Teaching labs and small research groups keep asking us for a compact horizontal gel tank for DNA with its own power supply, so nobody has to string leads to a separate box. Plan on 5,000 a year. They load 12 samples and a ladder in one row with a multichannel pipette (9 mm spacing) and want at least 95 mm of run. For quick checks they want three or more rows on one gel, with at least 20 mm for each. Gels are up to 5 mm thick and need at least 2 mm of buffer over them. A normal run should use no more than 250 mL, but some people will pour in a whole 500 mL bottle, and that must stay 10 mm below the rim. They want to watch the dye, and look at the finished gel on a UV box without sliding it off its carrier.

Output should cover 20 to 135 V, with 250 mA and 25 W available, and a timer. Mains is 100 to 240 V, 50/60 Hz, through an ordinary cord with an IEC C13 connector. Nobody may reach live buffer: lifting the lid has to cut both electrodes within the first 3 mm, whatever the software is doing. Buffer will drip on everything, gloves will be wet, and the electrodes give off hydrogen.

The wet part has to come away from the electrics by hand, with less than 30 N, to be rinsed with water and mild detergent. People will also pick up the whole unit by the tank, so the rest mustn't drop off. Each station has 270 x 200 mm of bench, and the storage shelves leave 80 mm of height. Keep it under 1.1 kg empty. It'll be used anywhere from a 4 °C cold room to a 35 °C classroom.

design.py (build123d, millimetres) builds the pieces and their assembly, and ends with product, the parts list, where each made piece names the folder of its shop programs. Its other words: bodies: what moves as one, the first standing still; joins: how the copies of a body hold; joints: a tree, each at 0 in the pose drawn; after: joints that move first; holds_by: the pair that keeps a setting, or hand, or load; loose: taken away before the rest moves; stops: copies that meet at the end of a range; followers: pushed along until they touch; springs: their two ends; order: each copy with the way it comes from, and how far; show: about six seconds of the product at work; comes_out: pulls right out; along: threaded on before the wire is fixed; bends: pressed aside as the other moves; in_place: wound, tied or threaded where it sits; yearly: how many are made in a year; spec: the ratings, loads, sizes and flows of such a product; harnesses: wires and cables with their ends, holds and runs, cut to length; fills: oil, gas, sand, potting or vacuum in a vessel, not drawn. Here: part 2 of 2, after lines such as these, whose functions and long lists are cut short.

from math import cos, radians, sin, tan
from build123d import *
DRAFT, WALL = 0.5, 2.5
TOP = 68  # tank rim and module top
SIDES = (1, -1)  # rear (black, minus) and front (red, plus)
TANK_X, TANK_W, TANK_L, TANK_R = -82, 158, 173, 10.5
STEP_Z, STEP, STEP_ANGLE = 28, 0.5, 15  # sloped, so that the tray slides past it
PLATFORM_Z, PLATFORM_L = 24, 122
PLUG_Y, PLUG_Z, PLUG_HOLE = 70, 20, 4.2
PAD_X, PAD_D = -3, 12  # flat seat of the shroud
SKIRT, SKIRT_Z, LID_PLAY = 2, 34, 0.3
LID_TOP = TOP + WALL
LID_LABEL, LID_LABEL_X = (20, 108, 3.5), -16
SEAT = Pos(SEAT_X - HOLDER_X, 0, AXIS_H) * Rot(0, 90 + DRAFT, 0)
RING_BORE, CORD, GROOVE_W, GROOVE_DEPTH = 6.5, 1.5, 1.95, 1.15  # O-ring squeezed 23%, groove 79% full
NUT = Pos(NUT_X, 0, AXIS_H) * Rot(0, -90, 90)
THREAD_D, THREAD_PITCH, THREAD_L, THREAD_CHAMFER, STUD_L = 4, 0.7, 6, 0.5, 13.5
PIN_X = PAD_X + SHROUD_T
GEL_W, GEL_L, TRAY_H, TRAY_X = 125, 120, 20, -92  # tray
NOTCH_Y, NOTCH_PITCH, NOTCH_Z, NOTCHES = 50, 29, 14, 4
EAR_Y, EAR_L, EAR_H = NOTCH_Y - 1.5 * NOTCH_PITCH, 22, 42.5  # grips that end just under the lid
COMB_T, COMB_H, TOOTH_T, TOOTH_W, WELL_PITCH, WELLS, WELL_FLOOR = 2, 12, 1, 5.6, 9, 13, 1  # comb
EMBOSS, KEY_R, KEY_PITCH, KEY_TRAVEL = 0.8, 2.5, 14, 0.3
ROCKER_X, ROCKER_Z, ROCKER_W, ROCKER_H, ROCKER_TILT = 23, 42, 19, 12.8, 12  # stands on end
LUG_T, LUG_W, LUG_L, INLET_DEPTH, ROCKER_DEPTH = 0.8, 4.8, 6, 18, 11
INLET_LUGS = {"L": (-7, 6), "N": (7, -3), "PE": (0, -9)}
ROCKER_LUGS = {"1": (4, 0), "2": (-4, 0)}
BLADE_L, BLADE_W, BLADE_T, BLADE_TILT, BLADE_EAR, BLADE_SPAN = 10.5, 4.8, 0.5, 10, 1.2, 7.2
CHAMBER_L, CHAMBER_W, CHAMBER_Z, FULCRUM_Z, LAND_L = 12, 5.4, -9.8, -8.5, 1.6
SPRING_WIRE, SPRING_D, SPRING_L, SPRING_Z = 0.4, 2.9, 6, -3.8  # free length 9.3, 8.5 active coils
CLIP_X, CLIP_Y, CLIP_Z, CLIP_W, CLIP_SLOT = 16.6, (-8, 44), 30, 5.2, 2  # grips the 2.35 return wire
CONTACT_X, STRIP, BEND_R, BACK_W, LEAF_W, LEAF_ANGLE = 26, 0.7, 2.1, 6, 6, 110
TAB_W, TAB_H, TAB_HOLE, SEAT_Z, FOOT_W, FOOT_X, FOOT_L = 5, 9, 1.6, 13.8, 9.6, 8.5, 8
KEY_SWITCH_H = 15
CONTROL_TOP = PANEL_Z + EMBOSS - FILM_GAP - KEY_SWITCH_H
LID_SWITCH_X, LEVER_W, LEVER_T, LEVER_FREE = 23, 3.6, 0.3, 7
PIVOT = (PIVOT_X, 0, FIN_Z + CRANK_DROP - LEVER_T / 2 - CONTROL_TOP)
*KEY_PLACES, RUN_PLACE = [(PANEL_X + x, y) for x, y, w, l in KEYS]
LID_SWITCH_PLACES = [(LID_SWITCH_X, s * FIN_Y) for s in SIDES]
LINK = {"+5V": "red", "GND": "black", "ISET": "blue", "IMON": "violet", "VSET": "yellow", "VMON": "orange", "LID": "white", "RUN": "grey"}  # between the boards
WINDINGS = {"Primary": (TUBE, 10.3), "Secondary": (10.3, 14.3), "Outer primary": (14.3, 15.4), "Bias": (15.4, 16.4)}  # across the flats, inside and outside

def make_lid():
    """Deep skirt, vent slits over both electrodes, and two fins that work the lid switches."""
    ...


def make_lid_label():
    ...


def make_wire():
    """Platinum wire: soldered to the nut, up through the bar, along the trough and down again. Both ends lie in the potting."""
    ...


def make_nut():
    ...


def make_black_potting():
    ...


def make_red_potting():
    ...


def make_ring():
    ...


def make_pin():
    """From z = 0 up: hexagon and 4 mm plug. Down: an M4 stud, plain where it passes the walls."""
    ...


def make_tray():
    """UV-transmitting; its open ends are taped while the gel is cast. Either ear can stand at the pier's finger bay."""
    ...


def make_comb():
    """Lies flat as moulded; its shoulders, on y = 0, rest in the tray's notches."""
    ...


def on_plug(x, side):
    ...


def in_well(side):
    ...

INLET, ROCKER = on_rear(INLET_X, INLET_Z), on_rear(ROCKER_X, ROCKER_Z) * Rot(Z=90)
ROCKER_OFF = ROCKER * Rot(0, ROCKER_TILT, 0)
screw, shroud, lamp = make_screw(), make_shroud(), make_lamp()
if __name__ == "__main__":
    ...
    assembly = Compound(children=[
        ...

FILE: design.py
        in_well(1) * make_black_potting(),  # Black potting-1
        in_well(-1) * make_red_potting(),  # Red potting-1
        *[in_well(s) * NUT * make_nut() for s in SIDES],  # Terminal nut
        *[in_well(s) * make_wire() for s in SIDES],  # Electrode wire
        *[in_well(s) * SEAT * Pos(Z=CORD / 2 - GROOVE_DEPTH) * make_ring() for s in SIDES],  # O-ring
        on_plug(PAD_X, 1) * shroud,  # Black shroud-1
        on_plug(PAD_X, -1) * shroud,  # Red shroud-1
        *[on_plug(PIN_X, s) * make_pin() for s in SIDES],  # Plug pin
        Location((TRAY_X, 0, PLATFORM_Z)) * make_tray(),  # Gel tray-1
        Location((TRAY_X, NOTCH_Y + COMB_T / 2, PLATFORM_Z + NOTCH_Z), (90, 0, 0)) * make_comb(),  # Comb-1
        Location((TANK_X, 0, 0)) * make_lid(),  # Lid-1
        Location((LID_LABEL_X, 0, LID_TOP)) * make_lid_label(),  # Lid label-1
    ])


def copies(name, first, last):
    return [f"{name}-{i}" for i in range(first, last + 1)]


def made(folder, material, finish, **more):
    return {"folder": folder, "material": material, "finish": finish, **more}


def bought(name, material, finish, **more):
    return {"bought": name, "material": material, "finish": finish, **more}


def point(place, *local):
    return list((place * Pos(*local)).position)


def inlet_end(tab):
    return {"on": "Mains inlet-1", "by": "spade 4.8", "at": point(INLET, *INLET_LUGS[tab], -INLET_DEPTH), "out": BACK}


def switch_end(tab):
    return {"on": SWITCH_TABS[tab], "by": "spade 4.8", "at": point(ROCKER, *ROCKER_LUGS[tab], -ROCKER_DEPTH), "out": BACK}


def act(name, joint, start, end, grip, at, hold, by, curve):
    return {"act": name, "joint": joint, "from": start, "to": end, "grip": grip, "at": at, "hold": hold, "by": by, "curve": curve, "source": "worked"}


X, Y, Z, LEFT, BACK, DOWN = [1, 0, 0], [0, 1, 0], [0, 0, 1], [-1, 0, 0], [0, -1, 0], [0, 0, -1]
KEY_NAMES = ["set key", "minus key", "plus key"]
COLOURS = {1: "Black", 2: "Red"}
GRIPS = [[f"Socket contact-{i}", f"Plug pin-{i}"] for i in COLOURS]
DOCK_TRAVEL, LID_LIFT, TRAY_LIFT, COMB_LIFT = 24, 55, 46, 18
KEY_SWITCH = "tactile switch 6 x 6 x 15, 1.6 N"
RUN_SWITCH = "tactile switch 6 x 6 x 13, 1 N"
LID_SWITCH = "microswitch 12.8 x 5.8, long cranked lever, 0.15 N"
MAINS_SWITCH = "rocker switch 250 V 6 A, snap-in 19 x 13, toggle spring 6.5 N, operating force 4 N"
TOGGLE = ["Rocker plunger-1", "Contact blade-1"]
SWITCH_TABS = {"1": "Fixed contact-1", "2": "Fulcrum contact-1"}

product = {
    "name": "Horizontal gel electrophoresis tank with power module",
    "yearly": 5000,
    "pieces": {
        "Tank": made("tank", "PC", "clear"),
        "Lid": made("lid", "PC", "clear"),
        "Gel tray": made("gel_tray", "acrylic", "clear"),
        "Comb": made("comb", "SAN", "clear"),
        "Black holder": made("black_holder", "PC", "#151515 plastic"),
        "Red holder": made("red_holder", "PC", "#c0201e plastic"),
        "Black shroud": made("shroud", "PC V0", "#151515 plastic"),
        "Red shroud": made("shroud", "PC V0", "#c0201e plastic"),
        "Plug pin": made("plug_pin", "brass C360", "gold", threads=[{"male": True, "d": THREAD_D, "pitch": THREAD_PITCH, "from": [0, 0, THREAD_L - STUD_L], "to": [0, 0, -STUD_L]}]),
        "Black potting": made("black_potting", "cast polyurethane", "#151515 plastic"),
        "Red potting": made("red_potting", "cast polyurethane", "#c0201e plastic"),
        "Lid label": made("lid_label", "polyester film", "#eadf4e plastic"),
        "Front label": made("front_label", "polyester film", "#e6c800 plastic"),
        "Shell": made("shell", "PC-ABS V0", "#f0f0f0 plastic"),
        "Base": made("base", "PC-ABS V0", "#f0f0f0 plastic"),
        "Keypad": made("keypad", "PC", "#18233a plastic", flexible=True),
        "Keypad backing": made("keypad_backing", "polyester film", "clear"),
        "Run key cap": made("run_key_cap", "PC-ABS V0", "#f0f0f0 plastic"),
        "Socket hood": made("socket_hood", "PC-ABS V0", "#151515 plastic"),
        "Socket contact": made("socket_contact", "phosphor bronze", "gold", flexible=True),
        "Power board": made("power_board", "FR4", "green"),
        "Control board": made("control_board", "FR4", "green"),
        "Primary winding": made("primary_winding", "copper winding", "copper"),
        "Secondary winding": made("secondary_winding", "copper winding", "#e0b830 plastic"),
        "Outer primary winding": made("outer_primary_winding", "copper winding", "copper"),
        "Bias winding": made("bias_winding", "copper winding", "copper"),
        "Coil former": bought("coil former E25/13/7, horizontal, 10 pins", "bakelite", "black plastic"),
        "Ferrite core": bought("ferrite core half E25/13/7, gapped", "ferrite", "dark grey plastic", grams=8),
        "Electrode wire": bought("platinum wire 0.2 mm", "platinum", "chrome", flexible=True),
        "Terminal nut": bought("DIN1587 M4", "brass", "brass"),
        "O-ring": bought("ORING 6.5x1.5", "rubber EPDM", "black rubber"),
        "Display": bought("LCD display, 4 digits, serial, LED backlight, 5 V 0.1 W", "glass", "#7fe8e0 plastic", grams=9),
        "Mode lamp": bought("LED lamp 3 mm green on spacer", "epoxy", "#35d8c8 plastic"),
        "Run lamp": bought("LED lamp 3 mm amber on spacer", "epoxy", "#ff9a1e plastic"),
        "Key switch": bought(KEY_SWITCH, "PA6", "black plastic"),
        "Key plunger": bought(KEY_SWITCH, "PA6", "black plastic"),
        "Run switch": bought(RUN_SWITCH, "PA6", "black plastic"),
        "Run plunger": bought(RUN_SWITCH, "PA6", "black plastic"),
        "Lid switch": bought(LID_SWITCH, "PBT-GF30", "black plastic"),
        "Lid switch lever": bought(LID_SWITCH, "stainless steel 304", "stainless steel"),
        "Mains inlet": bought("IEC C14 inlet 250 V 10 A, snap-in, with fuse T1.6 A in its drawer", "PA6", "black plastic", grams=16),
        "Mains switch": bought(MAINS_SWITCH, "PA6", "black plastic"),
        "Rocker": bought(MAINS_SWITCH, "PA6", "black plastic"),
        "Rocker spring": bought(MAINS_SWITCH, "spring steel", "steel"),
        "Rocker plunger": bought(MAINS_SWITCH, "PA6", "white plastic"),
        **{name: bought(MAINS_SWITCH, "brass C260", "silver") for name in ("Contact blade", "Fixed contact", "Fulcrum contact")},
        "Screw": {"bought": "TAPPING 2.9x9.5"},
        "Foot": {"bought": "FOOT 10x3"},
    },
    "bodies": {
        "module": ["Base-1", "Shell-1"],
        "tank": ["Tank-1", *[f"{colour} {name}-1" for colour in COLOURS.values() for name in ("holder", "potting", "shroud")],
                 *[c for name in ("Terminal nut", "Electrode wire", "O-ring", "Plug pin") for c in copies(name, 1, 2)]],
        "lid": ["Lid-1", "Lid label-1"],
        "tray": ["Gel tray-1"],
        "comb": ["Comb-1"],
        "rocker": ["Rocker-1", "Rocker spring-1"],
        "plunger": ["Rocker plunger-1"],
        "blade": ["Contact blade-1"],
        **{f"lever {i}": [f"Lid switch lever-{i}"] for i in (1, 2)},
        **{key: [f"Key plunger-{i}"] for i, key in enumerate(KEY_NAMES, 1)},
        "run key": ["Run key cap-1", *copies("Run plunger", 1, 2)],
    },
    "joins": [
        ["Keypad-1", "Keypad backing-1", "glue"], ["Keypad backing-1", "Shell-1", "glue"],
        ["Front label-1", "Shell-1", "glue"], ["Lid label-1", "Lid-1", "glue"],  # self-adhesive, as are the feet
        *[["Run key cap-1", plunger, "rests"] for plunger in copies("Run plunger", 1, 2)],
        *[[foot, "Base-1", "glue"] for foot in copies("Foot", 1, 4)],
        ["Mains inlet-1", "Shell-1", "snap"], ["Mains switch-1", "Shell-1", "snap"],
        ["Coil former-1", "Power board-1", "solder"],
        *[[f"{name} winding-1", "Coil former-1", "glue"] for name in WINDINGS],  # wound on, soldered to its pins and varnished
        *[[core, "Coil former-1", "glue"] for core in copies("Ferrite core", 1, 2)],
        *[[part, "Control board-1", "solder"] for part in ("Display-1", "Run lamp-1", *copies("Mode lamp", 1, 3), *copies("Key switch", 1, 3),
                                                          *copies("Run switch", 1, 2), *copies("Lid switch", 1, 2))],
        *[[f"Electrode wire-{i}", f"Terminal nut-{i}", "solder"] for i in COLOURS],  # on the bench; the nut goes into its holder cold
        *[[f"{colour} potting-1", part, "glue"] for i, colour in COLOURS.items() for part in (f"{colour} holder-1", f"Terminal nut-{i}", f"Electrode wire-{i}")],
    ],
    "joints": [
        {"name": "dock", "type": "slide", "on": "module", "moves": "tank", "at": [0, PLUG_Y, PLUG_Z], "axis": LEFT, "range": [0, DOCK_TRAVEL],
         "comes_out": True, "holds_by": ["Socket contact-1", "Plug pin-1"]},  # both contacts hold, and the tank slides on the bench
        {"name": "lid", "type": "slide", "on": "tank", "moves": "lid", "at": [TANK_X, 0, TOP], "axis": Z, "range": [0, LID_LIFT], "loose": True},
        {"name": "tray", "type": "slide", "on": "tank", "moves": "tray", "at": [TRAY_X, 0, PLATFORM_Z], "axis": Z, "range": [0, TRAY_LIFT], "loose": True, "after": {"lid": LID_LIFT}},
        {"name": "comb", "type": "slide", "on": "tray", "moves": "comb", "at": [TRAY_X, NOTCH_Y, PLATFORM_Z + NOTCH_Z], "axis": Z, "range": [0, COMB_LIFT], "loose": True, "after": {"lid": LID_LIFT}},
        {"name": "mains", "type": "hinge", "on": "module", "moves": "rocker", "at": point(ROCKER, 0, 0, 0), "axis": X, "range": [0, 2 * ROCKER_TILT], "holds_by": TOGGLE},
        {"name": "plunger", "type": "slide", "on": "rocker", "moves": "plunger", "at": point(ROCKER_OFF, 0, 0, SPRING_Z), "axis": list(Plane(ROCKER_OFF).z_dir), "range": [0, 1]},
        {"name": "blade", "type": "hinge", "on": "module", "moves": "blade", "at": point(ROCKER, 0, 0, FULCRUM_Z), "axis": LEFT, "range": [0, 2 * BLADE_TILT]},
        *[{"name": f"lever {i}", "type": "hinge", "on": "module", "moves": f"lever {i}", "at": point(Pos(x, y, CONTROL_TOP), *PIVOT), "axis": Y, "range": [-2, LEVER_FREE]}
          for i, (x, y) in enumerate(LID_SWITCH_PLACES, 1)],
        *[{"name": key, "type": "slide", "on": "module", "moves": key, "at": [x, y, CONTROL_TOP + 3], "axis": DOWN, "range": [0, KEY_TRAVEL]}
          for key, (x, y) in (*zip(KEY_NAMES, KEY_PLACES), ("run key", RUN_PLACE))],
    ],
    "stops": [{"joint": "dock", "at": 0, "between": ["Red shroud-1", "Socket hood-2"]}, {"joint": "lid", "at": 0, "between": ["Lid-1", "Tank-1"]},
              *[{"joint": "mains", "at": end, "between": ["Rocker-1", "Mains switch-1"]} for end in (0, 2 * ROCKER_TILT)],
              *[{"joint": "blade", "at": end, "between": ["Contact blade-1", SWITCH_TABS[tab]]} for end, tab in ((0, "2"), (2 * BLADE_TILT, "1"))]],
    "followers": [*[{"joint": f"lever {i}", "between": [f"Lid switch lever-{i}", "Lid-1"], "toward": 1} for i in (1, 2)],
                  {"joint": "plunger", "between": TOGGLE, "toward": -1},
                  {"joint": "blade", "between": TOGGLE[::-1], "toward": 1}],  # the plunger's spring throws it either way
    "springs": [{"copy": "Rocker spring-1", "from": ["plunger", point(ROCKER_OFF, 0, 0, SPRING_Z)], "to": ["rocker", point(ROCKER_OFF, 0, 0, SPRING_Z + SPRING_L)]}],
    "bends": GRIPS,
    "fills": [{"in": "Tank-1", "of": "water", "litres": 0.5}],  # its capacity; TAE or TBE buffer
    "harnesses": [  # mains ends are fully insulated receptacles, crimped on core and insulation
        {"name": "Fused link", "after": "Rocker-1", "ends": {"inlet": inlet_end("L"), "switch": switch_end("1")},
         "runs": [{"via": ["inlet", 38, [33, 51, 34], "switch"], "cover": "shrink"}],
         "wires": [["FUSED", "inlet.1", "switch.1", "AWG22 brown 600 V", 0.6]]},
        {"name": "Mains", "after": "Rocker-1",
         "ends": {"live": switch_end("2"), "neutral": inlet_end("N"), "earth": inlet_end("PE"), "board": {"board": "Power board-1", "ref": "J1"}},
         "holds": {"tie": {"at": [50, 38, 42], "along": Y}},
         "runs": [["live", 42, "tie"], ["neutral", 19, "tie"], ["earth", 18, "tie"],
                  {"via": ["tie", 105, [52, 14, 44], [39, 3, 44], [26, 14, 44], "board"], "cover": "sleeve"}],
         "wires": [["L", "live.1", "board.3", "AWG22 brown 600 V", 0.6], ["N", "neutral.1", "board.5", "AWG22 blue 600 V", 0.6],
                   ["PE", "earth.1", "board.1", "AWG20 green-yellow 600 V"]]},
        {"name": "Output", "after": "Screw-6",
         "ends": {"board": {"board": "Power board-1", "ref": "J2"},
                  **{colour: {"on": f"Socket contact-{i}", "by": "solder", "at": [CONTACT_X - STRIP, s * PLUG_Y, PLUG_Z + TAB_H - TAB_W / 2], "out": [-1, -2 * s, 0]}
                     for s, (i, colour) in zip(SIDES, COLOURS.items())}},
         "holds": {name: {"by": "Base-1", "at": [CLIP_X, y, CLIP_Z], "along": Y} for name, y in zip(("front", "rear"), CLIP_Y)},
         "runs": [["board", 52, "Red"], ["board", 35, "front", 53, "rear", 27, "Black"]],
         "wires": [["ANODE", "board.1", "Red.1", "AWG22 red 600 V", 0.3], ["CATHODE", "board.3", "Black.1", "AWG22 black 600 V", 0.3]]},
        {"name": "Link", "after": "Screw-6",
         "ends": {"power": {"board": "Power board-1", "ref": "J3"}, "control": {"board": "Control board-1", "ref": "J1"}},
         "runs": [["power", 120, [38, -66, 33], [44, -78, 38], [55, -66, 42], [52, -44, 37], "control"]],
         "wires": [[net, f"power.{pin}", f"control.{pin}", f"AWG26 {colour}", 0.2] for pin, (net, colour) in enumerate(LINK.items(), 1)]},
    ],
    "order": [
        {"put": ["Base-1"]},
        {"put": copies("Socket contact", 1, 2), "from": Z, "travel": 65},
        {"group": "power", "steps": [
            {"put": ["Coil former-1"]},
            *[{"put": [f"{name} winding-1"], "in_place": "wound"} for name in WINDINGS],
            {"put": ["Ferrite core-1"], "from": Y, "travel": 20},
            {"put": ["Ferrite core-2"], "from": BACK, "travel": 20},
            {"put": ["Power board-1"], "from": DOWN, "travel": 40}]},
        {"put": ["@power"], "from": Z, "travel": 65},
        {"put": copies("Screw", 1, 6), "from": Z, "travel": 65},
        {"put": copies("Socket hood", 1, 2), "from": Z, "travel": 65},
        {"put": copies("Screw", 7, 8), "from": Z, "travel": 65},
        {"group": "cover", "steps": [
            {"put": ["Control board-1"]},
            *[{"put": [f"Key switch-{i}", f"Key plunger-{i}"], "from": Z, "travel": 20} for i in (1, 2, 3)],
            *[{"put": [f"Run switch-{i}", f"Run plunger-{i}"], "from": Z, "travel": 20} for i in (1, 2)],
            *[{"put": [f"Lid switch-{i}", f"Lid switch lever-{i}"], "from": Z, "travel": 20} for i in (1, 2)],
            {"put": ["Display-1", "Run key cap-1", "Run lamp-1", *copies("Mode lamp", 1, 3)], "from": Z, "travel": 20},
            {"put": ["Shell-1"], "from": Z, "travel": 80},
            {"put": copies("Screw", 9, 13), "from": DOWN, "travel": 70},
            {"put": ["Mains inlet-1"], "from": Y, "travel": 35},
            {"put": ["Mains switch-1", "Rocker-1", "Rocker spring-1", *TOGGLE, *SWITCH_TABS.values()], "from": Y, "travel": 25},
            {"put": ["Keypad backing-1"], "from": Z, "travel": 10},
            {"put": ["Keypad-1"], "from": Z, "travel": 10},
            {"put": ["Front label-1"], "from": BACK, "travel": 10}]},
        {"put": ["@cover"], "from": Z, "travel": 70},
        {"put": copies("Screw", 14, 17), "from": DOWN, "travel": 60},
        {"put": copies("Foot", 1, 4), "from": DOWN, "travel": 10},
        {"group": "tank", "steps": [
            {"put": ["Tank-1"]},
            *[step for i, colour in COLOURS.items() for step in (
                {"group": colour, "steps": [
                    {"put": [f"{colour} holder-1"]},
                    {"put": [f"Terminal nut-{i}"], "from": DOWN, "travel": 25},  # a jig's screw holds it and keeps its thread clear
                    {"put": [f"Electrode wire-{i}"], "in_place": "threaded"},
                    {"put": [f"{colour} potting-1"], "in_place": "poured"},
                    {"put": [f"O-ring-{i}"], "from": X, "travel": 10}]},
                {"put": [f"@{colour}"], "path": [[-0.8, 0, 0], [0, 0, 70]]},
                {"put": [f"{colour} shroud-1"], "from": X, "travel": 10},
                {"put": [f"Plug pin-{i}"], "from": X, "travel": 25})]]},  # screwed into its nut with 0.3 N m
        {"put": ["@tank"], "from": LEFT, "travel": 30},
        {"put": ["Gel tray-1"], "from": Z, "travel": TRAY_LIFT},
        {"put": ["Comb-1"], "from": Z, "travel": TRAY_LIFT},
        {"put": ["Lid-1"], "from": Z, "travel": LID_LIFT},
        {"put": ["Lid label-1"], "from": Z, "travel": 10},
    ],
    "spec": {
        "size": [243, 180, 71], "grams": 1440, "volts": 230, "watts": 40, "range_c": [4, 50], "meets": ["water"],  # the grams include 500 mL of buffer
        "mates": [["Plug pin-1", "4 mm plug"], ["Comb-1", "pitch 9"]],
        "wetted": ["Tank-1", "Black holder-1", "Red holder-1", "Black potting-1", "Red potting-1", "Gel tray-1", "Comb-1", *copies("Electrode wire", 1, 2), *copies("O-ring", 1, 2)],
        "acts": [
            act("lift lid", "lid", 0, LID_LIFT, "Lid-1", [TANK_X, -TANK_L / 2 - LID_PLAY - SKIRT, TOP - 10], "Tank-1", ["weight"],
                [[0, 1.1], [2, 1.3], [LID_LIFT, 1.3]]),  # held between front and rear skirt and raised level: the deep skirt bars tilting
            act("set gel tray in", "tray", TRAY_LIFT, 0, "Gel tray-1", [TRAY_X + (GEL_W + WALL) / 2, EAR_Y, PLATFORM_Z + EAR_H - 6], "Tank-1", ["weight"], [[TRAY_LIFT, -0.7], [0, -0.7]]),
            act("pull comb", "comb", 0, COMB_LIFT, "Comb-1", [TRAY_X, NOTCH_Y, PLATFORM_Z + NOTCH_Z + COMB_H - 3], "Gel tray-1", ["suction"], [[0, 0.1], [1, 0.8], [5, 0.1], [COMB_LIFT, 0.05]]),
            act("close lid", "lid", LID_LIFT, 0, "Lid-1", [TANK_X, 0, LID_TOP], "Tank-1", ["weight"], [[LID_LIFT, -1.3], [2, -1.3], [0, -1.1]]),
            act("switch on", "mains", 0, 2 * ROCKER_TILT, "Rocker-1", point(ROCKER_OFF, -6, 0, 4.3), "Shell-1", ["Rocker spring-1", TOGGLE],
                [[0, 4], [9, 2.9], [12, 1.3], [15, -0.1], [2 * ROCKER_TILT, -1.1]]),
            act("key press", "set key", 0, KEY_TRAVEL, "Key plunger-1", [*KEY_PLACES[0], CONTROL_TOP + KEY_SWITCH_H], "Shell-1", ["bought switch dome"],
                [[0, 0.8], [0.15, 3.2], [0.25, 3.2], [KEY_TRAVEL, 3.7]]),  # the finger presses through the film
            act("key press", "run key", 0, KEY_TRAVEL, "Run key cap-1", [*RUN_PLACE, CONTROL_TOP + KEY_SWITCH_H], "Shell-1", ["bought switch domes"],
                [[0, 0.4], [0.15, 2.7], [0.25, 2], [KEY_TRAVEL, 2.3]]),
            act("undock tank", "dock", 0, DOCK_TRAVEL, "Tank-1", [PAD_X - TANK_R / 3, TANK_R / 3 - TANK_L / 2, 8], "Shell-1", GRIPS, [[0, 14], [1, 12], [5.5, 12], [8, 3], [DOCK_TRAVEL, 3]]),
            act("dock tank", "dock", DOCK_TRAVEL, 0, "Tank-1", [TANK_X - TANK_W / 2, 0, STEP_Z], "Shell-1", GRIPS, [[DOCK_TRAVEL, 3], [8.5, 3], [6, 22], [5, 12], [0, 12]]),
        ],
    },
    "show": [
        {"move": {"dock": DOCK_TRAVEL}, "seconds": 0.6}, {"move": {"dock": 0}, "seconds": 0.6},
        {"move": {"lid": LID_LIFT}, "seconds": 0.8}, {"move": {"comb": COMB_LIFT}, "seconds": 0.5}, {"move": {"comb": 0}, "seconds": 0.4},
        {"move": {"lid": 0}, "seconds": 0.8}, {"move": {"mains": 2 * ROCKER_TILT}, "seconds": 0.2},
        *[{"move": {key: travel}, "seconds": 0.2} for key in ("set key", "run key") for travel in (KEY_TRAVEL, 0)],
        {"light": True, "seconds": 1.5},
    ],
}
